**Background**

An operator of turning shops runs its lathes over two shifts and repairs its own equipment. It needs a floor-standing six-axis industrial robot arm, with its gripper, to load blanks and take out finished parts. The control cabinet exists and stands apart. The maker is a foundry with a machine shop. It can't grind gear flanks, and two fitters with one hoist build each arm.

**Goals**

- Carry 20 kg at the tool flange, gripper included, with its centre up to 100 mm ahead of the flange and 100 mm beside its axis.
- Reach 1,813 mm from the base axis to the wrist centre.
- Exchange a finished part for a blank in one visit to the chuck. Parts are bars of 22 to 32 mm, up to 2.5 kg each, and must stay held if air or current fails.
- Turn the three main axes at 150°/s or more and the wrist axes at 300°/s or more.
- Turn at least 300° at the base, and bend the wrist 120° each way.
- Return to a taught point within ±0.1 mm.
- Let the operator renew the wiring with the robot standing on its floor.
- If the base or shoulder runs past its range, only a cheap, replaceable part may be spoilt.

**Constraints**

- 1,500 a year, at a price of at most 28,000 euros without the cabinet.
- At most 400 kg installed, gripper and floor mounting included.
- Coolant splashes and chips reach the whole arm.
- Supplies are three-phase 200 V and air at 6 bar.
- The tool face follows ISO 9409-1-50-4-M6.
- The cells have four M20 floor anchors on 500 × 540 mm.

# The design

**What full stretch asks of the shoulder**

The shoulder axis (J2) sits 150 mm ahead of the base axis. The upper arm is 790 long, and the wrist centre lies 860 ahead of the elbow and 150 above it. Stretched out, that gives 150 + 790 + √(860² + 150²) = 1,813 mm.

In that pose the payload alone loads J2 with 20 × 9.81 × 1.66 = 326 N m at the wrist centre. With the links and the tool's overhang I estimate 1,120 N m at J2 and 400 N m at the elbow (J3). A load 100 ahead of the flange and 100 beside it lies 224 mm from the wrist centre, as the flange is 100 out. That asks 44 N m of J4 and J5, and 20 N m of J6.

**Keeping the wrist motors out of the coolant**

Motors in the wrist would need no long shafts. But three of 1.7 kg, moved 0.83 m outward from the elbow, would add 5.1 × 9.81 × 0.83 = 42 N m at J2, and their cables would cross J4 and J5, in the spray. I put all three at the elbow, on one plate.

J4 turns the whole forearm. J5 is driven by a tube through the forearm, and J6 by a shaft inside that tube. Mitre gears turn both drives into the two cheeks of the wrist, where spur gears carry them to the J5 axis. No motor wire passes J4. The price is gear play and coupled wrist axes, which the controller must compensate.

**A harness through turning joints**

A harness outside the arm is easy to change, but chips and the machine door would wear it. It therefore runs inside, which decides J1 and J3: their reducers are hollow and their motors stand beside the axis. At J1 a 22:88 spur pair, 110 mm between centres, drives a 30:1 reducer. At J3 an 18:72 pair drives one of 33:1.

The J2 motor lies on its axis, keyed straight into a 135:1 reducer, which saves a gear pair. The harness goes round it through a duct and enters the arm from the other side, on the axis. At J1 and J3 it lies in loops that share the turn. A 148 × 110 door in the base's inner barrel and an 84 × 90 hand hole give access to the J1 loops with the robot standing.

**Iron below the shoulder, aluminium above**

Base and turret are ductile iron. It is the cheaper metal, and weight so near the base axis costs little torque. Every casting beyond J2 is A356, since the same shape in iron would weigh 2.6 times as much.

Welded boxes would need too many fitting hours for two people. Die casting would need dies for a hollow arm over a metre long, which 1,500 a year and this price don't carry. Sand casting on cores gives the closed, stiff shapes. It asks for draft, core openings that can serve as hand holes, and milled seats. The forearm tube is 96 outside and about 84 inside near its front end. Even J3's full peak of 1,225 N m would stress it to 35 MPa, against a yield of about 165.

The aluminium links are aged to T6, because screws press hard on them. An M12 at 60 kN under its bare 18 mm head would press with about 540 MPa; a hardened 26 mm washer brings that to 155 MPa. Twelve such screws on a 168 circle then hold 12 × 60 × 0.12 × 84 = 7,260 N m by friction, against J2's peak of 3,200.

Plates are laser-cut flat, except the milled motor plate. Spur gears are hobbed and case-hardened. As their flanks can't be ground, each tooth is thinned by 0.06 module to leave room for distortion.

**Torque and speed, axis by axis**

Motors and reducers are bought, and the reducers' own bearings carry the joints; J5 has a second bearing on its far side. Every motor has a spring-applied brake.

- **J1:** a 12 N m motor through 120:1; the reducer limits it to 980 N m rated and 2,450 peak. The stretched arm has about 175 kg m², so the peak reaches 195°/s in about 0.25 s.
- **J2:** 12 × 135 × 0.8 = 1,296 N m, taken as 1,290, against 1,120 of gravity. That is enough without a balancer. The motor is the same as on J1, one spare for both.
- **J3:** 490 N m, set by the reducer, against 400.
- **J4 and J5:** 66 and 60 N m against 44, through 65:1.
- **J6:** 35 N m against 20, through 46:1.

At top speed the main motors turn at 3,900 to 3,960 of their 4,000 rpm. The J6 motor turns at about 4,260 of 5,000.

**Stops that bend before the castings break**

J1 and J2 end on steel pins pressed into 64 mm iron bosses, with urethane cushions. A cast stop would be cheaper until its first crash. The pins have a thinner stem, which bends, and a thread by which they are pulled.

On J2 the drive's peak gives 3,200 / 0.168 = 19 kN, 24 mm out on a 20 mm stem: 580 MPa, below the steel's 750. With full gravity the same way it is about 790 MPa, so the skin of the stem just yields. J3 has no fixed stop, because its range exceeds one turn; the controller ends it.

**Two grippers on one flange**

One gripper would need a put-down place and a second visit to the chuck. Two bought parallel grippers sit 185 mm either side of the flange axis, so half a turn of J6 swaps part and blank. With two steel bars of 2.5 kg the tool weighs about 11 kg. Such bars are 400 to 840 mm long and stand out from the fingers, so they load J5 with about 40 to 50 N m, within its 60.

The fingers' 120° vees close to 19.6 and open to 36.9 mm. Bistable valves, a non-return valve and closing springs keep the grip. Air and signals come through an outside conduit to a rotary feed-through, so J6 doesn't wind it. An outside conduit is quick to replace.

**Building it in units, and taking it apart again**

The fitters build base and turret as one unit, then add the upper arm and the elbow. The forearm is screwed to its hub on the bench; a long driver down its bore then fixes the hub to J4. The wrist is also a bench unit and slides in with its two long shafts. Rear gears, motor plate and wrist motors follow, then the harness and covers.

For repair, the wrist motors, motor plate and rear gears come off first; then eight screws free the wrist, which draws out forwards. Bearings, seals and keys are standard sizes. The tool comes off with four screws, reached through its own flange, once its air hose and cable are undone at the valve block.

**Check against the brief**

- **Payload:** the torque is met on every axis; J2 is the tightest, at 87% of its rated torque. Gears and bearings are to be tested at full load.
- **Reach:** met, 1,813 mm.
- **Exchange and bar diameters:** the diameters are met, with 19.6 to 36.9 mm; room in the lathe for the second bar is to be checked. Held level by its end, an 840 mm bar asks 2.5 × 9.81 × 0.4 = 10 N m at rest. The jaws give at most 300 × 0.04 = 12, too little in fast moves, so long bars need longer fingers or stronger grippers. Holding them, and holding without air or current, is then to be tested.
- **Speed:** met, 175°/s on the slowest main axis and 360°/s on the slowest wrist axis.
- **Travel:** met, 340° at the base and 140° each way at the wrist. Past about 120° the gripper plate must lie across the forearm, or it strikes it.
- **Repeatability:** to be tested, and doubtful when a point is approached from both sides. The J1 gear pair alone has 0.24 / 88 / 30 × 1,813 = 0.16 mm of play at full reach. Before release the play of all gears and reducers must be added up, and the J1 pair bought ground if it is too much; until then programs should approach from one side.
- **Wiring:** access is met in the layout; the time it takes is to be tested.
- **Overrun:** J1's posts must take up 0.5 × 175 × 3.4² = 1,010 J at full speed; that is to be worked out, then tested. J2 misses the target in a fast crash: above an estimated 40% of full speed the arm comes to lie on the turret, and arm and reducer need inspection. The arm's aluminium lug is near its yield, by estimate, whenever a stem bends, so it too is inspected after a crash. Before release J2's range must be shortened, so that a replaceable stop has the travel to take up a full-speed crash before the arm reaches the turret, at a force that lug and reducer bear unharmed. It must pass a crash test at full speed.
- **Mass:** met by estimate, at 312 to 335 kg.
- **Price:** not costed; that needs the foundry's own costs for the castings, and quotes for motors, reducers and the other bought parts. Sand castings, iron below J2, unground gears, flat plates and the shared motor serve it.
- **Volume:** the processes suit 1,500 a year; output with two fitters and one hoist to each arm is to be tested.
- **Coolant:** gaskets, shaft seals and IP67 motors are there; to be tested.
- **Supplies, tool face and anchors:** met, with 200 V motors, 6 bar grippers, four M6 on a 50 mm circle and M20 holes on 500 × 540 mm.

Two more weak spots remain. Near the ends of travel the outside conduit bends to about 30 mm, which it won't bear in every cycle. The inner harness also bends tighter than advised far round on J3. The conduit needs longer loops or swivelling holders, and J3 a wider inner loop or a shorter range, before release. The model still has both of these tight bends, and it doesn't yet have J2's shortened range, the new stop or the firmer grip for long bars.

design.py (build123d, millimetres) builds the pieces and their assembly, and ends with product, the parts list, where each made piece names the folder of its shop programs. Part 1 of 5:

FILE: design.py
"""Six-axis machine-tending arm: 20 kg payload, 1813 mm reach, closed wrist, double gripper."""

import math
from collections import defaultdict
from functools import cache
from typing import NamedTuple

from build123d import *


# Every link has its own frame: x forward, y to the robot's left, z up.
UP, DOWN, LEFT, RIGHT, FORE, AFT = (0, 0, 1), (0, 0, -1), (0, 1, 0), (0, -1, 0), (1, 0, 0), (-1, 0, 0)
ORIGIN = (0, 0, 0)

# ---------------------------------------------------------------- Axes
J2_X, J2_Z = 150, 525
ARM_LENGTH = 790
ELBOW_RISE = 150
FOREARM_LENGTH = 860
FLANGE_X = 100
POSE = {"J1": 69, "J2": -31.5, "J3": 40.5, "J4": 0, "J5": 81, "J6": 40}  # from upper arm upright, forearm level
LIMITS = {"J1": (-170, 170), "J2": (-100, 160), "J3": (-273, 185), "J4": (-200, 200), "J5": (-140, 140), "J6": (-450, 450)}
J2_AT, J3_AT = Vector(J2_X, 0, J2_Z), Vector(0, 0, ARM_LENGTH)

# ---------------------------------------------------------------- Shop standards
DRAFT = 1.5
LEAD_IN = 0.5
SLIP = 0.05  # off the shaft of a pilot or a keyed seat
TIGHT = {"Small": 0.03, "Large": 0.04, "tube": 0.09, "stop": 0.05}  # on the seat of a mitre gear, a cable tube or a stop pin
# The mitre gears are shrunk on at 180 deg C, which leaves their teeth hard, over shafts chilled in liquid nitrogen.
SNUG = 0.015  # off the seat of a ball bearing (N7); twice that for a drawn needle cup
WARM_SNUG = 0.022  # off the seat of the C3 bearing in the forearm's hub, which stays tight to 70 deg C
DOWEL_DEPTH, SLOT_PLAY = 9, (1, 0.02)  # a dowel that only clocks enters a slot, which is so much longer and wider
COVER_WALL = 4
# Cap screws are class 12.9. All screws get thread locker, which also seals the holes that are tapped through into a gear case.
# The motor seats, the motor plate, the duct and the upper arm's covers get liquid gasket
# The links of A356 are solution treated and aged to T6 before they are machined; base and turret are EN-GJS-500-7.
ZERO_SLOT = (6, 2)  # width and depth of the mastering slots, which line up across each joint at its zero; but for J4's

# ---------------------------------------------------------------- Hard stops
# Each lies just past the controller's limit. Urethane and stem take the drive's peak torque without a set. In a crash at full speed the stem,
# which is thinner than the shank, bends (at 1000 N m on J2, 1330 N m on J1) while the iron round the shank holds; the pin is then renewed.
# On J2 the bending ends when the upper arm lies on the turret's skirt.
STOP_D, STOP_POST, STOP_PIN = 26, (54, 65), (44, 32)  # the shank; sunk and standing lengths: posts at J1, pins at J2
STEM_D, POST_STEM_D, STEM_RAMP = 20, 22, 5
CUSHION, STOP_BOSS_D = (36, 30), 64
STOP_LUG, STOP_MARGIN = (34, 48), 0.5  # the upper arm's lug, radially and across; degrees from the limit to the stop
J1_STOP_R, J2_STOP_R = 190, 168
J2_LUG_ANGLE, J2_LUG_Y = 108, 56  # the lug meets only the pin's outer half, so that it bends the stem and can't shear it
STOP_BEAM = (36, 54)  # ties the base's boss to the barrel

# ---------------------------------------------------------------- Base (x to the right, connectors toward -y)
FLOOR_PLATE = (580, 620, 20)
BASE_HEIGHT, BASE_WALL = 190, 8
BASE_HALF, BASE_REAR, BASE_FRONT = 205, -236, 205
BASE_PLAN = [(182, BASE_REAR), (BASE_HALF, -205), (BASE_HALF, 130), (110, BASE_FRONT)]
BASE_SHOULDER = (30, 55)  # the slope round the top: height, degrees
BARREL_R, BARREL_Z, BASE_RIB = 102, 6, 8  # a barrel under the J1 seat, and a rib from it to each foot
BARREL_DOOR, BARREL_DOOR_Z = (148, 110), 81  # behind the connector plate: both hands lay the J1 loops through it
HAND_HOLE, HAND_HOLE_Z = (84, 90), 92  # behind the side plate
FOOT_X, FOOT_YS, FOOT_D, FOOT_HEIGHT = 228, (-155, 175), 64, 24
EYE_X, EYE_YS, EYE_Z, EYE_POST_D = 196, (-208, 112), 170, 42
EYE_HAUNCH = (22, 25)  # each post flares into the roof behind its spot face: depth under that face, degrees

# ---------------------------------------------------------------- Turret
J1_SEAT = 285
SKIRT_R, SKIRT_Z, DECK_Z, TURRET_WALL = 195, 294, 382, 8
DECK_SEAT, DECK_FRONT = 372, 68  # the deck plate is sunk, so that the upper arm clears it while the rear stop's cushion gives
DRUM_R, DRUM_Y, J2_SEAT = 147, 14, 45
PEDESTAL_X, GUSSET_XS, GUSSET_T = (72, 182), (104, 158), 14  # the foot of the J2 drum
RISER_X, RISER_Y, RISER_TOP = (-111, -40), (DRUM_Y, 64), 556
RISER_LID, RISER_LID_Z, RISER_SCREW_GRID = (67, 126), 486, (53, 98)
SKIRT_BEAD, BEAD_ANGLES = (4, 16), (108, 252)  # how far it stands out, and its height; its end under the hood
DUCT_FAIRING = [(-56, 120), (-56, 198), (-84, 198), (-152, 120)]  # blends the duct's lug into the skirt
HOOD_PLAN = [(-150, 11), (-193, -22), (-184, -88), (-128, -240), (250, -240), (300, -170), (300, 11)]  # front half
HOOD_TOP, HOOD_ROUND, HOOD_WALL, HOOD_ROOF = 662, 14, 5, 7
HOOD_FACETS = [((0, 0, 650), (-5, 0, 8)), ((0, -135, HOOD_TOP), (0, -3, 9)), ((200, 0, HOOD_TOP), (3, 0, 4))]  # a point, the way out
DUCT_Y, DUCT_PLATE, DUCT_DEPTH, DUCT_BEVEL = 198, 6, 50, 14
DUCT_SIDE = [(-62, 300), (36, 300), (186, 425), (196, 555), (165, 585), (118, 575), (-62, 388)]  # x, z

# ---------------------------------------------------------------- Upper arm (z along it)
ARM_OUT, ARM_PARTING, ARM_WALL, ARM_ROUND = 160, 130, 8, 14
SHOULDER_R, SHOULDER_Y = 148, 72
ELBOW_HUB_R, ELBOW_HUB_Y = 106, 100
ARM_ROWS = [(60, -128, 126, 76), (160, -108, 104, 78), (260, -87, 90, 83), (360, -77, 86, 89), (460, -75, 85, 94),
            (560, -77, 86, 99), (660, -84, 90, 103), (760, -94, 94, 105)]  # z, rear x, front x, inner y
ARM_COVER_DEPTH, ARM_COVER_BEVEL, ARM_SEAM = 26, 9, 222
LOWER_COVER = [(-53, -35), (-20, -62), (20, -62), (46, -35), (80, 150), (80, ARM_SEAM - 1), (-70, ARM_SEAM - 1)]  # x, z
UPPER_COVER = [(-63, ARM_SEAM + 1), (72, ARM_SEAM + 1), (72, 838), (36, 880), (-26, 880), (-63, 700)]
ARM_DAM = 7  # walls under the covers' rims part the cable way from the open screw recesses
RECESS_RIB, RECESS_RIB_ANGLE = 10, 195  # across the shoulder's rear recess

# ---------------------------------------------------------------- Elbow housing
ELBOW_WALL, ELBOW_ROUND = 7, 12
SIDE_DRAFT = 1.2  # the pattern parts at y = 0, through J4; every wall that runs along y leans in from there, inside and out
J3_SEAT, J3_DRUM_R = 62, 116
SEAM_Z, SEAM_SLOPE, RIM_T, RIM_WIDTH, BRIM_T = 176, 36, 16, 15, 7  # the cover's joint face rises toward the front
HEAD_PLAN = [(123.5, -72), (125, 0), (123.5, 55), (100, 85), (-72, 85), (-166, 5), (-163, -130), (60, -130)]
SEAM_PLAN = [(112, -80), (112, 66), (96, 85), *HEAD_PLAN[4:]]
HEAD_TOP, HEAD_BOTTOM = 258, -88
HUMP_PLAN = [(130, -112), (130, 70), (-66, 70), (-170, -22), (-170, -112)]
HUMP_FACETS = [((-152, 0, 72), (-18, 0, 5)), ((-110, 0, 222), (-5, 0, 8)), ((0, 66, 226), (0, 1, 1)), ((0, -110, 222), (0, -1, 1)),
               ((50, -110, 212), (5, -7, 5)), ((60, 0, 255), (3, 0, 5)), ((0, 0, 255), UP)]
SUMP_X, SUMP_Y, SUMP_TOP = (-165, 25), (-194, 7), 57  # the low box round the J3 motor, at its lid
SUMP_SIDE = [(SUMP_X[0], -68), (SUMP_X[0] + 26, -91), (SUMP_X[1], -91), (SUMP_X[1], SUMP_TOP), (SUMP_X[0], SUMP_TOP)]
SUMP_ROUND, SUMP_RIM = 20, 14
ELBOW_RIB_X, ELBOW_RIB_Z = -122, -70  # two ribs between the J3 drum and the low box
NOSE = [(100, 83), (135, 82), (170, 77), (212, 69)]  # x, radius
J4_SEAT = 225
PINION_ROOM_D, WHEEL_ROOM_D, PINION_WALL_X = 43, 72, (161, 168)  # the wall carries the outer bearings of the J4 and J5 pinions

# ---------------------------------------------------------------- Forearm
HUB_X, HUB_D = (262, 285), 128
FOREARM_END, FOREARM_D, FOREARM_WALL, FOREARM_FLANGE = 666, 100, 6, 14
WRIST_FLANGE_D = 120

# ---------------------------------------------------------------- Wrist (from the wrist centre)
CROSS_X = -135  # the cross shafts
FORK_GAP, CHEEK_FLOOR, CHEEK_Y, WRIST_COVER_DEPTH, GASKET_T = 48, 58, 70, 19, 0.5
CHEEK_R, REDUCER_CHEEK_R = 58, 70
CHEEK_WALL = 12
BODY_R, BODY_HALF, BODY_END, SWING_R = 46, FORK_GAP - 2, 82, 97
BRIDGE_FLAT = 39  # from the cross shafts: the tool passes here at the ends of J5

# ---------------------------------------------------------------- Gripper (from the flange's face)
UNION_D, UNION_T, UNION_SKIRT = 92, 34, 4.4
DISC_D, DISC_T = 70, 20
COLUMN_D, COLUMN_LENGTH, COLUMN_FLANGE = 36, 91, (66, 14)
COLUMN_RECESS_D = COLUMN_D + 0.15  # in the disc: it only leads the column onto its dowels
GRIPPER_PLATE = (560, 130, 12)
GRIPPER_X = 185

# ---------------------------------------------------------------- Standard parts
PITCH = {4: 0.7, 5: 0.8, 6: 1, 8: 1.25, 10: 1.5, 12: 1.75, 16: 2}
CLEARANCE = {4: 4.5, 5: 5.5, 6: 6.6, 8: 9, 10: 11, 12: 13.5, 16: 17.5}
COUNTERBORE = {4: 8, 5: 10, 6: 11, 8: 15, 10: 18, 12: 20, 16: 32}
CAP_HEAD = {4: (7, 3), 5: (8.5, 4), 6: (10, 5), 8: (13, 6), 10: (16, 8), 12: (18, 10), 16: (24, 14)}  # ISO 4762: head, key
BEARINGS = {"6001": (12, 28, 8), "6002": (15, 32, 9), "6005": (25, 47, 12), "6800": (10, 19, 5), "6801": (12, 21, 5), "6805": (25, 37, 7), "6713": (65, 80, 7)}
NEEDLE, NEEDLE_SEAL = (12, 16, 10), (12, 16, 3)  # HK1210 and its sealing ring
THRUST_BUSH, THRUST_WASHER = (12, 20, 9), (12, 22, 3)  # sintered bronze
SHIM, TOOTHED_WASHER = (15.1, 21, 0.5), (5.3, 10, 0.6)  # DIN 988; DIN 6798 A
SEALS = {"J1": (65, 85, 10), "J2": (40, 55, 7), "J3": (50, 65, 8), "J5": (65, 80, 8), "Hub": (25, 33, 6), "Wrist": (25, 40, 7)}  # DIN 3760
CIRCLIPS = {10: (9.6, 1, 14), 24: (22.9, 1.2, 29), 25: (23.9, 1.2, 30)}  # DIN 471: groove, thickness, outside
BORE_CIRCLIP, HUB_CIRCLIP = (49.5, 1.75, 41), (39, 1.5, 33)  # DIN 472 47 and 37: groove, thickness, inside
V_RING = (50, 60, 7)  # VA-50: shaft, lip, fitted width
O_RING_GROOVE = (1.7, 2.8)  # depth and width for a 2 mm cord
HUB_O_RING, PORT_O_RING = (44.2, 1.6), (14.2, 1.6)  # the recesses for a 40 x 2 and a 10 x 2 ring on a face
FACE_O_RINGS = {"Hub": 40, "Port": 10, "J5 face": 55}  # bores
KEYS = {3: (10, 1.8), 4: (8, 2.5), 5: (20, 3), 6: (28, 3.5)}  # DIN 6885 A by width: length, depth in the shaft
WASHERS = {5: (20, 1.5), 6: (30, 2)}
# Hardened washers, captive on the screws that hold aluminium to a reducer's output: 13, 41 and 60 kN of preload press the T6 seats with 165, 145 and 155 MPa.
# With a friction of 0.12, J5, J3 and J2 then hold 240, 2280 and 7250 N m.
HARD_WASHERS = {6: (6.4, 12, 1.6), 10: (10.5, 22, 4), 12: (13, 26, 5)}
CLIP_D, CLIP_REACH, CLIP_TAB = 14, 16, 2
HOSE_D, HOSE_HEIGHT = 19, 20
SOCKET, SOCKET_HOLES, SOCKET_WINDOW = (43, 93, 29), (32, 83), (35, 65)  # heavy-duty connector, size 10B
EARTH_BAR = (64, 10, 7)
CELL, BATTERY_BOX, BATTERY_LID = (26.2, 50), (62, 54), (96, 84)  # IEC R14 cells


class Motor(NamedTuple):
    name: str
    square: float
    pilot: float
    pcd: float
    shaft: tuple  # diameter, length
    key: int
    end_screw: int
    lengths: tuple  # flange, stator, brake, encoder
    sockets: int  # the side to which the angled sockets look; 0: on the rear face
    grams: int


class Reducer(NamedTuple):
    """A cycloidal reducer. Its flange's back lies on z = 0, the input looks up and the output down."""
    ratio: int
    torque: int
    grams: int
    flange: tuple  # diameter, length
    pilot: tuple
    nose: tuple
    output: tuple
    tail: float  # where the carrier ends
    shaft: tuple  # the input: diameter, where it ends
    bore: float
    case_screws: tuple  # size, length, grip, bolt circle, count, first angle
    output_screws: tuple  # likewise, and whether they have washers
    gear_screws: tuple = ()
    zero: float = None  # the angle of the mastering slot in the case
    grease: tuple = ()  # circle and angle of the hole by which grease leaves through the output
    dowels: int = 0  # in place of the first output screws

    @property
    def face(self):
        return -self.flange[1] - self.nose[1] - self.output[1]

    @property
    def o_ring(self):
        """The diameter that the O-ring seals, and its height."""
        return (self.pilot[0], 5) if self.pilot[1] else (self.nose[0], -self.flange[1] - 5)


class Gear(NamedTuple):
    module: float
    teeth: int
    start: float
    end: float

    @property
    def tip(self):
        return self.module * (self.teeth + 2)


# ---------------------------------------------------------------- Drives
# Each motor has a shaft seal, and a brake that springs close when its current is off.
# Wound for 0.75 N m/A, the main motors induce 180 V at the 3960 rpm of the axes' top speeds; the wrist motors 130 V.
LARGE_MOTOR = Motor("AC servo motor 2.5 kW 200 V, 12 N m at 16 A, 4000 rpm at most, IP67, with 24 V brake and absolute encoder", 130, 110, 145, (22, 44), 6, 6, (14, 100, 48, 38), 1, 11000)
MIDDLE_MOTOR = Motor("AC servo motor 1.2 kW 200 V, 4.8 N m at 6.4 A, 4000 rpm at most, IP67, with 24 V brake and absolute encoder", 100, 80, 115, (16, 37), 5, 5, (12, 82, 48, 33), -1, 5600)
SMALL_MOTOR = Motor("AC servo motor 0.4 kW 200 V, 1.3 N m at 2.6 A, 5000 rpm at most, IP67, with 24 V brake and absolute encoder", 60, 50, 70, (14, 30), 5, 5, (8, 70, 34, 24), 0, 1700)
MOTOR_SHOULDER, MOTOR_PILOT = 5, 3
J1_MOTOR_ANGLE, J3_MOTOR_ANGLE, WRIST_MOTOR_ANGLES = 233, 188, {"J4": 52, "J5": 128, "J6": 206}
REDUCERS = {
    "J1": Reducer(30, 980, 22000, (284, 23), (208, 10), (240, 64), (184, 9), 20, (96, 27), 66, (10, 40, 23, 260, 12, 8), (12, 40, 18, 150, 12, 15), (5, 16, 8, 84, 6, 0), 0, (156, 270)),
    "J2": Reducer(135, 1300, 20000, (290, 25), (236, 40), (290, 0), (200, 7), 44, (40, 58), 0, (10, 30, 14, 266, 12, 15), (12, 45, 20, 168, 12, 0, True), zero=0, grease=(136, 15)),
    "J3": Reducer(33, 490, 11000, (220, 36), (176, 14), (220, 0), (146, 7), 25, (76, 29), 51, (8, 40, 26, 198, 12, 23), (10, 40, 16, 116, 8, 34, True), (4, 16, 8, 67, 6, 0), 0, (114, 191.5)),
    "J4": Reducer(35, 120, 5200, (136, 35), (104, 50), (136, 0), (96, 6), 56, (54, 66), 28, (6, 40, 28, 120, 8, 22.5), (6, 25, 14, 72, 8, 0), (4, 16, 7, 44, 6, 0), -45),
    "J5": Reducer(35, 78, 1400, (104, 8), (104, 0), (80, 24), (60, 7), -1, (16, 0), 0, (4, 12, 3.6, 93, 8, 22.5), (6, 20, 7, 44, 8, 0, True), dowels=1),
    "J6": Reducer(25, 35, 900, (84, 12), (62, 20), (84, 0), (58, 6), 20, (16, 47), 0, (4, 16, 7.6, 73, 6, 30), (5, 16, 8.5, 48, 4, 22.5)),
}
# The backlash lets a mesh close by 0.33 (wrist: 0.2): room for the growth and ovality of the quench, and for the play of the pilots
MAIN_MODULE, WRIST_MODULE, BACKLASH = 2, 1.25, 0.06  # backlash: modules off each gear's teeth
TEETH = {"J1": (22, 88), "J3": (18, 72), "wrist": (28, 52), "idler": 56}  # pinion, wheel
MITRES = {"Large": (2, 30, 10, 22, 24, 36), "Small": (1.5, 20, 6, 10, 12, 21)}  # module, teeth, face, bore, front and back from the apex
J1_GEAR_ROOM, TURRET_FLOOR, J1_MOTOR_Z = 334, 346, 356
J2_MOTOR_Y, J3_MOTOR_Y, J3_GEAR_ROOM = -20, -4, 14
MOTOR_PLATE_X = (88, 100)
MOTOR_PLATE = [(66, 6), (66, 66), (48, 84), (-62, 84), (-83, 55), (-83, -60), (0, -60)]  # y, z about J4
GEAR_PAD = [(90, 24), (90, 86), (0, 84), (-100, 87), (-100, -63), (0, -60)]  # under it; it runs out to both side walls, so that the core draws
J6_WHEEL_X, J5_WHEEL_X, TUBE_REAR, SHAFT_REAR = 101, 126, 122.2, 93
TUBE_NECK = (24, 24)  # key seat and grooves lie below the seal's track
SHAFT_NECK, SHAFT_RAMP = 10, 3.5  # likewise on the J6 shaft: a fitting sleeve covers the neck, and the lip climbs a ground cone of 16 degrees
HUB_SEAL_X, HUB_BEARING_X, FRONT_BEARING_X = 270, 278, 672
SLEEVE_Y, SLEEVE_D, WHEEL_WIDTH = (39, 66), 65, 12
FOREARM_PILOT, CARRIER_D = 88, 68


# ================================================================ Modelling features

def plane(at, way):
    """The plane through a point that looks along way."""
    return Plane(at, x_dir=LEFT if abs(Vector(way).X) > 0.01 and abs(Vector(way).Y) < 0.01 else FORE, z_dir=way)


def side_plane(y):
    """The plane at y whose coordinates are x and z; it looks to the right."""
    return Plane.XZ.offset(-y)


def polar(radius, degrees):
    return radius * math.cos(math.radians(degrees)), radius * math.sin(math.radians(degrees))


def circle_of(at, way, diameter, count, first=0):
    """The points of a bolt circle."""
    return [plane(at, way).from_local_coords(polar(diameter / 2, first + 360 * k / count)) for k in range(count)]


def outline(points, radius=0):
    """A closed sketch; a third number rounds that corner, radius the others."""
    with BuildSketch(mode=Mode.PRIVATE) as sketch:
        Polygon(*[p[:2] for p in points], align=None)
        for u, v, *own in points:
            if size := own[0] if own else radius:
                fillet(sketch.vertices().sort_by_distance((u, v, 0))[0], size)
    return sketch.sketch.face()


def revolved(profile, on=Plane.XY):
    """A solid turned from (radius, height) points about the plane's normal."""
    return on.location * Solid.revolve(Plane.XZ * outline(profile), 360, Axis.Z)


def rod(at, way, diameter, length, draft=0):
    """A round boss or bore from a point; with draft it widens along way."""
    if not draft:
        return Solid.make_cylinder(diameter / 2, length, plane(at, way))
    return Solid.make_cone(diameter / 2, diameter / 2 + length * math.tan(math.radians(draft)), length, plane(at, way))


def slab(on, face, thickness):
    return Solid.extrude(on * face, on.z_dir * thickness)


def walls(on, corners, draft=DRAFT):
    """The facets that stand on an anticlockwise outline and lean inward along the plane's normal."""
    facets = []
    for a, b in zip(corners, corners[1:] + corners[:1]):
        out = (on.x_dir * (b[1] - a[1]) + on.y_dir * (a[0] - b[0])).normalized()
        facets.append((on.from_local_coords(a), out + on.z_dir * math.tan(math.radians(draft))))
    return facets


def parted(at, way, pull):
    """A facet that lies along the pull, as the two that lean in from the parting through its point."""
    return [(at, Vector(way).normalized() + Vector(pull) * side * math.tan(math.radians(SIDE_DRAFT))) for side in (-1, 1)]


def faceted(facets, radius, wall=0, open_at=()):
    """The body inside facets (a point, the way out) with rounded edges; with wall, the room in it. It is cut square at open_at."""
    with BuildPart(mode=Mode.PRIVATE) as body:
        Box(4000, 4000, 4000)
        for at, way in facets:
            split(bisect_by=Plane(at, z_dir=way).offset(-radius), keep=Keep.BOTTOM)
        for at, way in open_at:
            split(bisect_by=Plane(at, z_dir=way).offset(3 * radius), keep=Keep.BOTTOM)
        offset(amount=radius - wall, kind=Kind.ARC)
        for at, way in open_at:
            split(bisect_by=Plane(at, z_dir=way), keep=Keep.BOTTOM)
    return body.part.solid()


def tray(corners, y, depth, bevel, wall=0):
    """A cover that stands on the side plane at y, with a bevel round its top."""
    facets = walls(side_plane(y), corners, -2 * DRAFT) + walls(side_plane(y + depth - bevel), corners, -40) + [((0, y + depth, 0), LEFT)]
    return faceted(facets, COVER_WALL + 3, wall, [((0, y, 0), RIGHT)])


def band(circles):
    """The outline round circles (u, v, radius), which are given anticlockwise."""
    turns = []
    for (u, v, r), (x, y, s) in zip(circles, circles[1:] + circles[:1]):
        turns.append(math.degrees(math.atan2(y - v, x - u) - math.acos((r - s) / math.hypot(x - u, y - v))))
    rim = lambda circle, angle: Vector(circle[:2]) + polar(circle[2], angle)
    with BuildSketch(mode=Mode.PRIVATE) as sketch:
        with BuildLine():
            for circle, following, start, end in zip(circles, circles[1:] + circles[:1], turns[-1:] + turns, turns):
                ThreePointArc(rim(circle, start), rim(circle, start + (end - start) % 360 / 2), rim(circle, end))
                Line(rim(circle, end), rim(following, end))
        make_face()
    return sketch.sketch.face()


def belt_shape(near, far, inset=0):
    """The outline round two circles, one on the cross shaft and one on J5."""
    near, far = near - inset, far - inset
    lean = 90 + math.degrees(math.asin((far - near) / -CROSS_X))
    (nx, nz), (fx, fz) = polar(near, lean), polar(far, lean)
    with BuildSketch(mode=Mode.PRIVATE) as sketch:
        with BuildLine():
            ThreePointArc((fx, -fz), (far, 0), (fx, fz))
            Line((fx, fz), (CROSS_X + nx, nz))
            ThreePointArc((CROSS_X + nx, nz), (CROSS_X - near, 0), (CROSS_X + nx, -nz))
            Line((CROSS_X + nx, -nz), (fx, -fz))
        make_face()
    return sketch.sketch.face()


# ================================================================ Holes, seats and screw sets

class Cut(NamedTuple):
    """Like holes or seats. They start at points and go in against way."""
    kind: str  # drill, flat (counterbore), tap, ream, seat (a bored fit), room (milled free)
    way: tuple
    points: list
    d: float
    depth: float
    cored: bool = False  # cast near its size
    pitch: float = 0

    def profile(self):
        r, h = self.d / 2, self.depth
        if self.kind == "tap":
            pitch = self.pitch or PITCH[self.d]
            core, drilled = round(self.d - pitch, 1) / 2, h + 2 * pitch
            return [(0, 0), (r, 0), (r, -h), (core, -h), (core, -drilled), (0, -drilled - core * math.tan(math.radians(20)))]
        if self.kind == "seat":
            return [(0, 0), (r + LEAD_IN, 0), (r, -LEAD_IN), (r, -h), (0, -h)]
        return [(0, 0), (r, 0), (r, -h), (0, -h)]


class Groove(NamedTuple):
    """Like ring grooves in a face; d is their outside."""
    way: tuple
    points: list
    d: float
    depth: float
    width: float
    kind: str = "groove"

    def profile(self):
        r = self.d / 2
        return [(r - self.width, 0), (r, 0), (r, -self.depth), (r - self.width, -self.depth)]


class Pocket(NamedTuple):
    """Like milled pockets; the first of their sizes runs along."""
    way: tuple
    points: list
    along: tuple
    size: tuple
    radius: float
    depth: float
    kind: str = "pocket"


class Bolts(NamedTuple):
    """A set of screws. The points lie on the joint face, way looks toward the heads, grip is the length up to their seats."""
    size: int
    length: int
    grip: float
    way: tuple
    points: list
    button: bool = False
    washer: float = 0  # its thickness

    @property
    def engaged(self):
        return self.length - self.grip - self.washer

    def above(self, height):
        return [Vector(p) + Vector(self.way) * height for p in self.points]

    def tapped(self, through=0):
        return [Cut("tap", self.way, self.above(0), self.size, (through or self.engaged) + 2 * PITCH[self.size])]

    def clear(self, well=0):
        """Clearance holes; well is the depth of a counterbore or spot face over them."""
        across = HARD_WASHERS[self.size][1] + 1 if self.washer else COUNTERBORE[self.size]
        wells = [Cut("flat", self.way, self.above(self.grip + well), across, well)] if well else []
        return wells + [Cut("drill", self.way, self.above(self.grip), CLEARANCE[self.size], self.grip + 0.2)]

    def threads(self):
        depth = self.engaged + 2 * PITCH[self.size]
        return [{"male": False, "d": self.size, "pitch": PITCH[self.size], "from": list(a), "to": list(b)} for a, b in zip(self.above(0), self.above(-depth))]


def bolt_circle(at, way, size, length, grip, diameter, count, first, washers=False):
    return Bolts(size, length, grip, way, circle_of(at, way, diameter, count, first), washer=HARD_WASHERS[size][2] if washers else 0)


def on_output(reducer, at, way):
    """The screws, the dowels and the grease hole on a reducer's output face."""
    bolts = bolt_circle(at, way, *reducer.output_screws)
    holes = circle_of(at, way, reducer.grease[0], 1, reducer.grease[1]) if reducer.grease else []
    return bolts._replace(points=bolts.points[reducer.dowels:]), bolts.points[:reducer.dowels], holes


def bores(at, way, *steps, cored=False):
    """A stepped bore from its mouth inward; each step is a kind, a diameter and the depth from the mouth."""
    tops = [0] + [depth for _, _, depth in steps]
    return [Cut(kind, way, [Vector(at) - Vector(way) * top], d, depth - top, cored) for (kind, d, depth), top in zip(steps, tops)]


def machine(cuts):
    """Takes holes, seats and pockets out of the part that is being built."""
    for cut in cuts:
        if cut.kind == "pocket":
            with BuildSketch(mode=Mode.PRIVATE) as sketch:
                if cut.size[1] > 2 * cut.radius:
                    RectangleRounded(*cut.size, cut.radius)
                else:
                    SlotOverall(*cut.size)
            add([slab(Plane(at, x_dir=cut.along, z_dir=cut.way), sketch.sketch.face(), -cut.depth) for at in cut.points], mode=Mode.SUBTRACT, clean=False)
            continue
        tool = revolved(cut.profile())
        add([plane(at, cut.way).location * tool for at in cut.points], mode=Mode.SUBTRACT, clean=False)


def grid(us, vs):
    return [(u, v) for u in us for v in vs]


def on_side(y, spots):
    return [(x, y, z) for x, z in spots]


def on_level(z, spots):
    return [(x, y, z) for x, y in spots]


def on_seam(spots):
    return [(x, y, SEAM_Z + x * math.tan(math.radians(SEAM_SLOPE))) for x, y in spots]


def clip_screw(way, *points):
    return Bolts(5, 12, CLIP_TAB, way, list(points))


def holder_screw(way, *points):
    return Bolts(5, 12, 5, way, list(points), True)


class Port(NamedTuple):
    """A way into a gear case: M6 for a grease nipple, M10x1 for the outlet's plug."""
    at: Vector
    way: tuple
    depth: float
    size: int = 6

    def cuts(self):
        at, way, depth, size = self
        return [Cut("flat", way, [at + Vector(way) * (size - 2)], 1.5 * size + 3, size - 2), Cut("drill", way, [at], size - 1, depth), Cut("tap", way, [at], size, size / 2 + 5, pitch=1)]


def port_seal(points, way):
    """The recess for the O-ring where a grease way crosses a reducer's output face."""
    return [Cut("room", way, points, *PORT_O_RING)]


def zero_slot(rim, out, way, depth, length=12):
    """A mastering slot that is milled from way into a rim that looks out."""
    width, bite = ZERO_SLOT
    return [Pocket(way, [Vector(rim) + Vector(out) * (length / 2 - bite)], out, (length, width), width / 2, depth)]


def stop_seats(points, way, lengths):
    return [Cut("seat", way, points, STOP_D, lengths[0])]


def dowel_holes(points, way):
    return [Cut("ream", way, points, 5, DOWEL_DEPTH)]


def dowel_slot(at, centre, way, dowel=5, depth=DOWEL_DEPTH):
    """It points at the dowel or pilot that centres the piece."""
    length, width = (dowel + play for play in SLOT_PLAY)
    return [Pocket(way, [at], tuple((Vector(at) - centre).normalized()), (length, width), width / 2, depth)]


def hole_and_slot(points, way):
    """For two dowels that stand in the mating piece."""
    first, second = points
    return dowel_holes([first], way) + dowel_slot(second, first, way)


def centre_distance(module, pair):
    return module * sum(TEETH[pair]) / 2


LEAN = math.tan(math.radians(DRAFT))
R1, R2, R3, R4, R5, R6 = REDUCERS.values()
# Grease goes into J1, J2 and J3 by a nipple on the motor's side, crosses the reducer, and leaves by a plug on the output's side
GREASE_WAY = 8

# Base
BASE_SEAT, PANEL_Y, SIDE_X, PANEL_T = J1_SEAT + R1.face, BASE_REAR - 3, BASE_HALF + 3, 4
PANEL, PANEL_Z, SIDE_PLATE, SIDE_PLATE_AT = (340, 156), 104, (150, 112), (-35, 96)
AIR_AT, BATTERY_AT, SOCKETS_AT = (-140, 138), (-62, 92), [(72, 116), (126, 90)]  # x, z on the connector plate
FOOT_BOLTS = Bolts(16, 40, FOOT_HEIGHT - 2, UP, on_level(0, grid((-FOOT_X, FOOT_X), FOOT_YS)))
EYE_BOLTS = Bolts(12, 20, 0, UP, on_level(EYE_Z, grid((-EYE_X, EYE_X), EYE_YS)))
J1_OUTPUT_BOLTS, _, J1_GREASE = on_output(R1, (0, 0, BASE_SEAT), DOWN)
J1_OUTLET = Port(J1_GREASE[0] + (0, 109, -13), LEFT, 108, 10)  # on the base's front
PANEL_BOLTS = Bolts(5, 12, PANEL_T, RIGHT, on_side(PANEL_Y, grid((-161, 0, 161), (PANEL_Z - 70, PANEL_Z + 70))))
SIDE_BOLTS = Bolts(5, 12, PANEL_T, FORE, [(SIDE_X, SIDE_PLATE_AT[0] + y, SIDE_PLATE_AT[1] + z) for y, z in grid((-67, 67), (-48, 48))])
SOCKET_BOLTS = Bolts(4, 8, 4, RIGHT, on_side(PANEL_Y - PANEL_T, [(x + u * SOCKET_HOLES[0], z + v * SOCKET_HOLES[1]) for x, z in SOCKETS_AT for u, v in grid((-0.5, 0.5), (-0.5, 0.5))]))
BATTERY_BOLTS = Bolts(4, 12, 8, RIGHT, on_side(PANEL_Y - PANEL_T, [(BATTERY_AT[0] + x, BATTERY_AT[1]) for x in (-40, 40)]))
BASE_STOP_AT, BASE_ZERO_AT = Vector(0, -J1_STOP_R, BASE_HEIGHT + 1), Vector(0, R1.nose[0] / 2 + 6, BASE_SEAT + 5)
BASE_FIXING = Cut("drill", UP, circle_of((0, 0, BASE_HEIGHT), UP, 256, 6), 6, BASE_WALL + 0.2)  # holes for the milling fixture
EARTH_SCREW = Bolts(5, 16, EARTH_BAR[2] + TOOTHED_WASHER[2], DOWN, [(68, -172, 160)])  # on a faced, unpainted boss behind the connector plate
CLIP_PAD_X, CLIP_PAD_Y = (BARREL_DOOR[0] / 2, BARREL_DOOR[0] / 2 + 16), (-96, -66)  # the door's jamb: its clips face the connector plate's window
BASE_CLIPS = clip_screw(RIGHT, *on_side(CLIP_PAD_Y[0], grid([sum(CLIP_PAD_X) / 2], (52, 88))))

# Turret
J1_MOTOR_AT = Vector(*polar(centre_distance(MAIN_MODULE, "J1"), J1_MOTOR_ANGLE), J1_MOTOR_Z)
J2_MOTOR_AT = J2_AT + (0, J2_MOTOR_Y, 0)
DUCT_HOLE, DUCT_HOLE_D, CROSSING_D, DECK_T = (-15, 357), 30, V_RING[0] + 4, 3
DUCT_NOTCH = Pocket(LEFT, [(DUCT_HOLE[0], DUCT_Y, DECK_SEAT)], UP, (DUCT_HOLE_D + 2 * (DECK_SEAT - DUCT_HOLE[1]), DUCT_HOLE_D), DUCT_HOLE_D / 2, 28)  # the harness lies in it under the deck plate
GROMMETS = {"Deck plug": (20, DECK_T), "Base plug": (6, BASE_WALL)}  # hole, wall
J1_CASE_BOLTS = bolt_circle((0, 0, J1_SEAT), DOWN, *R1.case_screws[:5], -R1.case_screws[5])
J1_MOTOR_BOLTS = bolt_circle(J1_MOTOR_AT, UP, 8, 25, LARGE_MOTOR.lengths[0], LARGE_MOTOR.pcd, 4, J1_MOTOR_ANGLE + 45)
J2_CASE_BOLTS = bolt_circle(J2_AT + (0, J2_SEAT, 0), LEFT, *R2.case_screws)
J2_MOTOR_BOLTS = bolt_circle(J2_MOTOR_AT, RIGHT, 8, 25, LARGE_MOTOR.lengths[0], LARGE_MOTOR.pcd, 4, 45)
HOOD_BOLTS = Bolts(6, 20, 10, DOWN, on_level(DECK_Z, [(-100, -229), (70, -229), (230, -229), (289, -40)]))
DECK_BOLTS = Bolts(5, 12, DECK_T, UP, on_level(DECK_SEAT, [polar(183, a) for a in (84, 112, 158, 171)]))
RISER_BOLTS = Bolts(5, 12, 2, LEFT, on_side(RISER_Y[1], [(sum(RISER_X) / 2 + u * RISER_SCREW_GRID[0], RISER_LID_Z + v * RISER_SCREW_GRID[1]) for u, v in grid((-0.5, 0.5), (-0.5, 0.5))]))
RISER_CAP_AT = (sum(RISER_X) / 2, sum(RISER_Y) / 2, RISER_TOP)
DUCT_PLATE_BOLTS = Bolts(8, 20, DUCT_PLATE, LEFT, on_side(DUCT_Y, [(-42, 320), (22, 320), (40, 362)]))
DUCT_COVER_BOLTS = Bolts(5, 50, 45, LEFT, on_side(DUCT_Y + DUCT_PLATE, [(-10, 320), (22, 448), (160, 430), (164, 564)]))
TURRET_STOP_AT = Vector(J1_STOP_R, 0, J1_SEAT)
J2_STOP_GAP = math.degrees(math.asin((STOP_LUG[1] + CUSHION[0]) / 2 / J2_STOP_R)) + STOP_MARGIN  # from the lug's middle to a pin's, at the limit
J2_STOPS_AT = [J2_AT + at for at in on_side(40, [polar(J2_STOP_R, J2_LUG_ANGLE - end - math.copysign(J2_STOP_GAP, end)) for end in LIMITS["J2"]])]
HOOD_SCREW = Bolts(5, 8, 0, tuple(Vector(HOOD_FACETS[0][1]).normalized()), [(-56, -33, 615)], True)  # closes the thread for a lifting eye
TURRET_CLIPS = clip_screw(UP, (DUCT_HOLE[0] + CLIP_REACH, 140, DUCT_HOLE[1] - CLIP_D / 2 - CLIP_TAB), (72, -95, 372))
TURRET_NIPPLES = [Port(Vector(22, 84, TURRET_FLOOR - 1), UP, 14), Port(J2_MOTOR_AT + (0, 7, 108), RIGHT, 14)]
TURRET_DRAINS = Cut("drill", DOWN, on_level(J1_GEAR_ROOM, [polar(166, a) for a in (128, 156, 190)]) + on_level(DECK_Z - 12, [(100, -190), (240, -160), (240, -50)]), 6, 12.2)
HOSE_POST = 55
DECK_HOLDER = holder_screw(UP, (-136, 227, DECK_SEAT + DECK_T + HOSE_POST))
POST_BOLT = Bolts(5, 12, DECK_T, DOWN, DECK_HOLDER.above(-HOSE_POST))
SWING_RELIEF = [(62, 388), (142, 260), (320, 260), (320, 388)]  # x, z: the arm passes here when it points down
SWING_Y = 66
# A sill from the skirt to the riser carries the hood's wall beside the sunk deck plate
SILL_EDGE = [(-219, -42), HOOD_PLAN[0], (RISER_X[0] + 6, HOOD_PLAN[0][1]), (RISER_X[0] + 6, RISER_Y[0] + 6)]
HOOD_SILL = [*SILL_EDGE, (-95, 20), (-95, 1), (-147, 1), (-213, -50)]
DECK_RECESS = [*SILL_EDGE, (RISER_X[1], RISER_Y[1]), (DECK_FRONT + 8, RISER_Y[1]), (DECK_FRONT + 8, 240), (-219, 240)]

# Upper arm
J2_FACE, J3_FACE = J2_SEAT - R2.face, J3_SEAT - R3.face
J2_OUTPUT_BOLTS, _, J2_GREASE = on_output(R2, (0, J2_FACE, 0), LEFT)
J3_OUTPUT_BOLTS, _, J3_GREASE = on_output(R3, J3_AT + (0, J3_FACE, 0), LEFT)
ARM_OUTLETS = [Port(at + (0, bolts.grip, 0), LEFT, bolts.grip, 10) for bolts, (at,) in ((J2_OUTPUT_BOLTS, J2_GREASE), (J3_OUTPUT_BOLTS, J3_GREASE))]
ARM_COVER_Y, CROSSING_SEAT = ARM_OUT + ARM_COVER_DEPTH, 8
LOWER_COVER_BOLTS = Bolts(5, 25, 17, LEFT, on_side(ARM_OUT, [(-40, 130), (60, 135), (-46, 200), (60, 200)]))
UPPER_COVER_BOLTS = Bolts(5, 25, 17, LEFT, on_side(ARM_OUT, [(54, 246), (-10, 246), (54, 690), (-10, 690), (54, 728), (50, 848), (22, 866)]))
ARM_SPARE_SCREWS = Bolts(5, 8, 0, LEFT, on_side(ARM_OUT, [(-70, 682), (-70, 728)]), True)  # close the threads for a user's bracket
ARM_EARTH_SCREW = Bolts(5, 10, 1 + TOOTHED_WASHER[2], LEFT, on_side(ARM_OUT, [(-30, 262)]))  # under the cover
ARM_WINDOWS, ARM_WINDOW_D = (310, 590), 76  # core prints and hand holes under the cover
ARM_CLIPS = clip_screw(LEFT, (8, 116, ARM_WINDOWS[0]))
ARM_HOLDERS = holder_screw(LEFT, *on_side(ARM_OUT + ARM_COVER_DEPTH, [(-44, 244), (-44, 684), (-14, 858)]))

# Elbow
SEAM = plane((0, 0, SEAM_Z), Vector(UP).rotate(Axis.Y, -SEAM_SLOPE))
J4_AT = Vector(0, 0, ELBOW_RISE)
J3_MOTOR_AT = Vector(on_side(J3_MOTOR_Y, [polar(centre_distance(MAIN_MODULE, "J3"), J3_MOTOR_ANGLE)])[0])
WRIST_MOTORS_AT = {axis: J4_AT + (MOTOR_PLATE_X[0], *polar(centre_distance(WRIST_MODULE, "wrist"), a)) for axis, a in WRIST_MOTOR_ANGLES.items()}
J3_CASE_BOLTS = bolt_circle((0, J3_SEAT, 0), LEFT, *R3.case_screws[:5], -R3.case_screws[5])
J3_MOTOR_BOLTS = bolt_circle(J3_MOTOR_AT, RIGHT, 6, 20, MIDDLE_MOTOR.lengths[0], MIDDLE_MOTOR.pcd, 4, 45)
J4_CASE_BOLTS = bolt_circle(J4_AT + (J4_SEAT, 0, 0), FORE, *R4.case_screws)
WRIST_MOTOR_BOLTS = Bolts(5, 16, SMALL_MOTOR.lengths[0], AFT, [p for at in WRIST_MOTORS_AT.values() for p in circle_of(at, AFT, SMALL_MOTOR.pcd, 4, 45)])
MOTOR_PLATE_BOLTS = Bolts(6, 25, 12, AFT, [J4_AT + (MOTOR_PLATE_X[1], y, z) for y, z in [(50, 0), (-6, -50), (-72, 22), (0, 76)]])
DOWELS_AT = [J4_AT + (MOTOR_PLATE_X[1], y, z) for y, z in [(-24, -52), (28, 74)]]
ELBOW_COVER_BOLTS = Bolts(5, 16, GASKET_T + BRIM_T - 1.5, tuple(SEAM.z_dir),
                          on_seam([(106, -24), (62, 77), (-10, 77), (-72, 75), (-116, 36), (-156, 0), (-157, -100), (-60, -121), (50, -121)]))
LID_T = 3
LID_BOLTS = Bolts(5, 12, GASKET_T + LID_T, RIGHT, on_side(SUMP_Y[0], [(-157, 34), (-157, -58), (-70, -84), (17, -68), (17, 34), (-70, 50)]))
J3_COIL_X, J3_COIL_R = 10, 40
ELBOW_CLIP = clip_screw(UP, (J3_COIL_X, -100, -J3_COIL_R - CLIP_D / 2 - CLIP_TAB))
AIR_OUT_AT = (-8, -56)  # x, z on the motor lid
ELBOW_HOLDER = holder_screw(UP, (136, 12, HEAD_TOP + 2))
J3_NIPPLE, J4_NIPPLE = Port(Vector(J3_DRUM_R, 24, 0), FORE, 42), J4_AT + (MOTOR_PLATE_X[0], 26, -14)
J4_OUTLET = Port(J4_AT + (140, 72, 28), LEFT, 30, 10)
ELBOW_SPARE_SCREWS = Bolts(5, 8, 0, LEFT, on_side(85, [(80, 178), (80, 204)]), True)  # close the threads for a user's bracket
PINION_BEARINGS_AT = {axis: WRIST_MOTORS_AT[axis] + (PINION_WALL_X[0] - MOTOR_PLATE_X[0], 0, 0) for axis in ("J4", "J5")}

# Forearm and wrist
WRIST_REAR, CROSS_AT = FOREARM_END - FOREARM_LENGTH, FOREARM_LENGTH + CROSS_X
WRIST_COVER_Y, IDLER_SEAT, J6_SEAT = CHEEK_Y + GASKET_T, SLEEVE_Y[1] - 5, 68
J5_FACE = SLEEVE_Y[1] + R5.face
ROOT_SCREWS, CARRIER_SCREWS, SLEEVE_SCREWS = (6, 25, 14, 112, 8, 22.5), (4, 12, 3.6, 78, 4, 45), (4, 12, 3.6, 76, 4, 45)
ROOT_BOLTS = bolt_circle((HUB_X[1], 0, 0), AFT, *ROOT_SCREWS)
FOREARM_DOWEL_Z = -54  # a dowel clocks each of the forearm's flanges
WRIST_SCREWS = (5, 25, FOREARM_FLANGE, 108, 8, 22.5)
J5_CASE_BOLTS = bolt_circle((0, CHEEK_FLOOR, 0), LEFT, *R5.case_screws)
J5_OUTPUT_BOLTS, J5_DOWELS, _ = on_output(R5, (0, J5_FACE, 0), RIGHT)
J5_FACE_GROOVE = Groove(LEFT, [(0, J5_FACE, 0)], FACE_O_RINGS["J5 face"] + 4.2, 1.5, O_RING_GROOVE[1])  # round screws and dowel: it shuts the oil in
J6_CASE_BOLTS = bolt_circle((J6_SEAT, 0, 0), FORE, *R6.case_screws)
FOREARM_HOLDER = holder_screw(UP, (352, 0, 54))
WRIST_HOLDER = holder_screw(LEFT, (-14, WRIST_COVER_Y + WRIST_COVER_DEPTH, 46))
OIL_PLUG_AT = (CROSS_X * 3 / 4, -32)


def wrist_cover_bolts(side):
    near, far = CHEEK_R - CHEEK_WALL / 2, (REDUCER_CHEEK_R if side > 0 else CHEEK_R) - CHEEK_WALL / 2
    (rx, rz), front, top = polar(near, 135), polar(far, 30), polar(far, 90)
    upper = [(CROSS_X + rx, rz), (CROSS_X * 2 / 3, (2 * near + far) / 3), top, front]
    return Bolts(4, 20, 11, (0, side, 0), on_side(side * CHEEK_Y, upper + [(x, -z) for x, z in upper]))


def idler_bolt(side):
    return Bolts(5, 30, SLEEVE_Y[1] + WHEEL_WIDTH + WASHERS[5][1] - IDLER_SEAT, (0, side, 0), [(CROSS_X / 2, side * IDLER_SEAT, 0)], True)

# Gripper
TOOL_SCREWS, TOOL_PILOT, TOOL_DOWEL = (6, 55, UNION_T + 12, 50, 4, 45), 31.5, (25, 0, 0)  # ISO 9409-1-50-4-M6
UNION_SPACER = (4.3, 7, 20)
UNION_STAY = 3  # the screw of the J6 reducer that also holds the feed-through's ring
UNION_GLAND, UNION_OUTLETS = Vector(UNION_D / 2 + 12, 0, 22), {"air": (-26, 0, UNION_T + DISC_T + 2), "valves": (0, -26, UNION_T + DISC_T + 2)}
COLUMN_Z = UNION_T + DISC_T - 3
PLATE_Z = COLUMN_Z + COLUMN_LENGTH
GRIPPER_Z, GRIPPER_BODY, JAW_X, JAW_STROKE = PLATE_Z + GRIPPER_PLATE[2], (120, 56, 32), 36, 10
VALVE_X, VALVE = -66, (64, 56, 32)
GRIPPER_PORTS, VALVE_PORTS = [(-42, 0), (42, 0)], grid((-20, 20), (-18, 18))
VALVE_INLETS = {"air": (24, 0, VALVE[2] + 4), "valves": (0, 0, VALVE[2] + 4)}
TOOL_BOLTS = bolt_circle(ORIGIN, UP, *TOOL_SCREWS)
COLUMN_TOP_BOLTS = bolt_circle((0, 0, COLUMN_Z), DOWN, 5, 25, 14, 19, 6, 0)
COLUMN_FOOT_BOLTS = bolt_circle((0, 0, PLATE_Z), UP, 6, 25, GRIPPER_PLATE[2], 52, 4, 0)
TOP_DOWELS, FOOT_DOWELS = circle_of((0, 0, COLUMN_Z), UP, 27, 2, 90), circle_of((0, 0, PLATE_Z), UP, 54, 2, 20)
DRIVER_WAYS = Cut("drill", UP, TOOL_BOLTS.above(PLATE_Z), 11, COLUMN_FLANGE[1] + 0.2)  # the tool comes off the flange in one piece
SWITCH_INLETS = {"blank": (12, VALVE[1] / 2 + 4, 20), "part": (-12, -VALVE[1] / 2 - 4, 20)}
GRIPPER_BOLTS = Bolts(6, 20, GRIPPER_PLATE[2], DOWN, on_level(0, grid((-20, 20), (-19, 19))))
VALVE_BOLTS = Bolts(4, 40, VALVE[2], DOWN, on_level(PLATE_Z, [(VALVE_X, -22), (VALVE_X, 22)]))
FINGER_BOLTS = Bolts(5, 16, 8, UP, on_level(GRIPPER_BODY[2] + 4, [(JAW_X - 2, 0), (JAW_X + 10, 0)]))


# ================================================================ Outer bodies

@cache
def base_body(wall=0):
    plan = BASE_PLAN + [(-x, y) for x, y in reversed(BASE_PLAN)]
    shoulders = walls(Plane.XY.offset(BASE_HEIGHT - BASE_SHOULDER[0]), plan, BASE_SHOULDER[1])[1:-2]
    return faceted(walls(Plane.XY, plan) + shoulders + [((0, 0, BASE_HEIGHT), UP)], BASE_WALL + 4, wall, [(ORIGIN, DOWN)])


@cache
def hood_body(wall=0):
    return faceted(walls(Plane.XY.offset(DECK_Z), HOOD_PLAN) + HOOD_FACETS + [((0, 0, HOOD_TOP), UP)], HOOD_ROUND, wall, [((0, 0, DECK_Z), DOWN)])


@cache
def arm_beam(wall=0):
    sections = []
    for z, rear, front, inner in ARM_ROWS:
        rear, front, inner, outer = rear + wall, front - wall, inner + wall, ARM_OUT - wall if wall else ARM_OUT + 2
        a, b, r = 4 * LEAN * (ARM_PARTING - inner), 4 * LEAN * (outer - ARM_PARTING), ARM_ROUND - wall
        corners = [(rear, ARM_PARTING), (rear + a, inner, r), (front - a, inner, r), (front, ARM_PARTING), (front - b, outer, r), (rear + b, outer, r)]
        sections.append(Pos(0, 0, z) * outline(corners).outer_wire())
    return Solid.make_loft(sections)


def arm_hub(z, radius, inner, bevel):
    rise = ARM_OUT + 3 - ARM_PARTING
    return revolved([(0, inner), (radius - LEAN * (ARM_PARTING - inner), inner), (radius, ARM_PARTING), (radius - 1, ARM_PARTING + rise - bevel, 8),
                     (radius - bevel, ARM_PARTING + rise), (0, ARM_PARTING + rise)], plane((0, 0, z), LEFT))


@cache
def head_body(wall=0):
    """The plan has the draft of the front and the rear wall; the side walls look along the pull."""
    ends = parted((125, 0, 62), (7, 0, -4), LEFT) + parted((0, 0, HEAD_BOTTOM), DOWN, LEFT) + parted((0, 0, HEAD_TOP), UP, LEFT) + [((-166, 0, 36), (-5, 0, -3))]
    return faceted(walls(Plane.XY, HEAD_PLAN, 0) + ends, ELBOW_ROUND, wall, [(SEAM.origin, SEAM.z_dir)])


def sump_outline(inset=0):
    face = outline(SUMP_SIDE, SUMP_ROUND)
    return Face(face.outer_wire().offset_2d(-inset)) if inset else face


def sump_body(wall=0):
    with BuildPart(mode=Mode.PRIVATE) as box:
        with BuildSketch(side_plane(SUMP_Y[0])):
            add(sump_outline(wall))
        extrude(amount=SUMP_Y[1] - wall - SUMP_Y[0], dir=LEFT)
        draft(box.faces().filter_by(Plane.XZ, reverse=True), side_plane(SUMP_Y[0]), SIDE_DRAFT)
        fillet(box.faces().sort_by(Axis.Y)[-1].edges(), ELBOW_WALL - wall / 2)
        if wall:
            split(bisect_by=side_plane(SUMP_Y[0] + SUMP_RIM), keep=Keep.BOTTOM)
    return box.part


@cache
def elbow_body(wall=0):
    """The head and the low motor box, less the corner in which the J3 reducer sits."""
    with BuildPart(mode=Mode.PRIVATE) as body:
        add(head_body(wall))
        add(faceted([((0, 85, 112), (0, -7, 8)), ((0, SUMP_Y[1], 0), RIGHT)], ELBOW_WALL, -wall), mode=Mode.SUBTRACT)
        add(sump_body(wall))
    return body.part.solid()


def lid_opening(reach):
    """The way through the lid's rim, and so far out of it."""
    with BuildPart(mode=Mode.PRIVATE) as way:
        with BuildSketch(side_plane(SUMP_Y[0] + SUMP_RIM + 1)):
            add(sump_outline(SUMP_RIM - 1))
        extrude(amount=SUMP_RIM + 1 + reach, taper=DRAFT)
    return way.part


def seam_rim(inset):
    return Wire.make_polygon(on_seam(HEAD_PLAN)).offset_2d(-inset)


def gear_room(start):
    """The room for the wrist's wheels and pinions, from an x to the wall of their bearings."""
    floor = PINION_WALL_X[0] - 2
    more = LEAN * (floor - start)
    circles = [(at.Y, at.Z - ELBOW_RISE, PINION_ROOM_D / 2 + more) for at in WRIST_MOTORS_AT.values()] + [(0, 0, WHEEL_ROOM_D / 2 + 0.5 + more)]
    with BuildPart(mode=Mode.PRIVATE) as room:
        with BuildSketch(plane(J4_AT + (start, 0, 0), FORE)):
            add(band(circles))
        extrude(amount=floor - start, taper=DRAFT)
        add(rod(J4_AT + (floor - 1, 0, 0), FORE, WHEEL_ROOM_D, 16))
    return room.part


@cache
def hump_body(wall=0):
    return faceted(walls(Plane.XY.offset(120), HUMP_PLAN) + HUMP_FACETS, ELBOW_ROUND, wall, [(SEAM.origin, -SEAM.z_dir)])


@cache
def seam_face():
    return head_body().faces().filter_by(SEAM).sort_by(Axis(ORIGIN, SEAM.z_dir))[-1]


@cache
def forearm_body():
    root, r, t = HUB_X[1], FOREARM_D / 2, FOREARM_FLANGE
    return revolved([(0, root), (HUB_D / 2, root), (HUB_D / 2, root + t + 6, 8), (r + 2, root + 52, 60), (r - 2, FOREARM_END - 42, 40),
                     (WRIST_FLANGE_D / 2, FOREARM_END - t - 3, 6), (WRIST_FLANGE_D / 2, FOREARM_END), (0, FOREARM_END)], plane(ORIGIN, FORE))


# ================================================================ Castings: each is a blank and its machining

def finished(blank, cuts):
    with BuildPart() as piece:
        add(blank)
        machine(cuts)
    return piece.part


def posts(bolts, diameter, length, rise=0):
    """Drafted bosses under screws: they start rise above the joint face and widen away from the heads."""
    return [rod(at, -Vector(bolts.way), diameter, length, 2 * DRAFT) for at in bolts.above(rise)]


def spot_faced(bolts, diameter, rise=2):
    return [Cut("flat", bolts.way, [at], diameter, rise + 1) for at in bolts.above(rise + 1)] + [c._replace(points=[at]) for c in bolts.tapped() for at in c.points]


def motor_seat(at, way, motor, *steps, cored=("seat",)):
    return [cut._replace(cored=cut.kind in cored) for cut in bores(at, way, ("seat", motor.pilot, MOTOR_PILOT + 1), *steps)]


def window(on, size, radius, depth):
    with BuildSketch(mode=Mode.PRIVATE) as sketch:
        RectangleRounded(*size, radius)
    return slab(on, sketch.sketch.face(), depth)


PANEL_PLANE, SIDE_PLANE = plane((0, PANEL_Y, PANEL_Z), RIGHT), plane((SIDE_X, *SIDE_PLATE_AT), FORE)
WINDOW_FRAME = 16


@cache
def base_blank():
    with BuildPart() as base:
        add(base_body())
        foot = FOOT_D / 2
        for y in FOOT_YS:
            corners = [(-FOOT_X - foot, y - foot), (FOOT_X + foot, y - foot), (FOOT_X + foot, y + foot), (-FOOT_X - foot, y + foot)]
            add(faceted(walls(Plane.XY, corners, 2 * DRAFT) + [((0, 0, FOOT_HEIGHT), UP)], 8, 0, [(ORIGIN, DOWN)]))
        for on, size in ((PANEL_PLANE, PANEL), (SIDE_PLANE, SIDE_PLATE)):
            add(window(on, size, 8, -12))
        add(base_body(BASE_WALL), mode=Mode.SUBTRACT)
        add([rod(at, DOWN, EYE_POST_D, EYE_Z + 2, DRAFT) for at in EYE_BOLTS.above(2)])
        for at in EYE_BOLTS.above(-EYE_HAUNCH[0]):
            add(rod(at, UP, EYE_POST_D, BASE_HEIGHT - at.Z, EYE_HAUNCH[1]) & base_body(BASE_WALL / 2))
        roof, outer = BASE_HEIGHT - BASE_WALL, BARREL_R + BASE_WALL
        add(revolved([(0, BASE_SEAT - 20), (BARREL_R - 2, BASE_SEAT - 20, 6), (BARREL_R, BARREL_Z), (outer, BARREL_Z), (outer + 2, roof, 6), (outer + 10, roof), (outer + 10, roof + 4),
                      (112, roof + 4), (104, BASE_SEAT + 5), (0, BASE_SEAT + 5)]))
        for z, way, size in ((BARREL_DOOR_Z, RIGHT, BARREL_DOOR), (HAND_HOLE_Z, FORE, HAND_HOLE)):
            add(window(plane((0, 0, z), way), size, 20, outer + 5), mode=Mode.SUBTRACT)
        rib = outline([(BARREL_R + 4, BARREL_Z + 2), (300, BARREL_Z + 2), (300, roof + 2), (BARREL_R + 4, roof + 2)])
        for x, y in grid((-FOOT_X, FOOT_X), FOOT_YS):
            add(Rot(0, 0, math.degrees(math.atan2(y, x))) * slab(side_plane(BASE_RIB / 2), rib, BASE_RIB) & base_body(BASE_WALL / 2))
        (left, right), (face, back) = CLIP_PAD_X, CLIP_PAD_Y
        add(slab(Plane.XY.offset(BARREL_Z), outline([(left, face), (right, face), (right, back + 6), (left, back - 8)]), roof + 2 - BARREL_Z))
        add([rod(at, UP, 16, 28) for at in EARTH_SCREW.above(2)])
        add(rod(BASE_STOP_AT, DOWN, STOP_BOSS_D, STOP_POST[0] + 8))
        add(window(Plane((0, -(BARREL_R + J1_STOP_R) / 2, roof + 2)), (STOP_BEAM[0], J1_STOP_R - BARREL_R - 4), 2, 6 - STOP_BEAM[1]))
        add(window(Plane((0, -J1_STOP_R - 28, roof + 2)), (STOP_BEAM[0] + 12, 20), 2, -20))
        add(window(Plane((0, J1_OUTLET.at.Y - J1_OUTLET.depth / 2 - 10, roof + 2)), (17, J1_OUTLET.depth), 6, J1_OUTLET.at.Z - 12 - roof))  # carries the outlet's gallery
        add(rod((0, J1_OUTLET.at.Y - 12, BASE_HEIGHT - 1), DOWN, 32, 25, 2 * DRAFT))
        add(rod(BASE_ZERO_AT, DOWN, 22, 8, 4 * DRAFT))
        for on, size in ((PANEL_PLANE, PANEL), (SIDE_PLANE, SIDE_PLATE)):
            add(window(on, [v - 2 * WINDOW_FRAME for v in size], 8, -20), mode=Mode.SUBTRACT)
    return base.part


BASE_SIDE_THREADS = BASE_CLIPS.tapped() + PANEL_BOLTS.tapped(17) + SIDE_BOLTS.tapped() + J1_OUTLET.cuts()[1:]
BASE_CUTS = (bores((0, 0, BASE_SEAT + 5), UP, ("seat", R1.output[0], 5), ("room", 62, 26), cored=True) + FOOT_BOLTS.clear(3) + spot_faced(EYE_BOLTS, 44, 12)
             + stop_seats([BASE_STOP_AT], UP, STOP_POST) + J1_OUTPUT_BOLTS.clear(3) + BASE_SIDE_THREADS
             + spot_faced(EARTH_SCREW, 22) + zero_slot(BASE_ZERO_AT - (0, 6, 0), LEFT, UP, 3, 24) + [BASE_FIXING]
             + port_seal(J1_GREASE, UP) + [Cut("flat", UP, J1_GREASE, GREASE_WAY + 2, BASE_SEAT - J1_OUTLET.at.Z + 5)]
             + [Pocket(UP, [J1_OUTLET.at + (0, 8, 14)], FORE, (28, 16), 6, 22)])  # its wall is the seat of the outlet's plug


def make_base():
    return finished(base_blank(), BASE_CUTS)


def swing_relief(wall=0):
    return slab(side_plane(SWING_Y - wall), outline([(x - 1.3 * wall, z) for x, z in SWING_RELIEF]), -200)
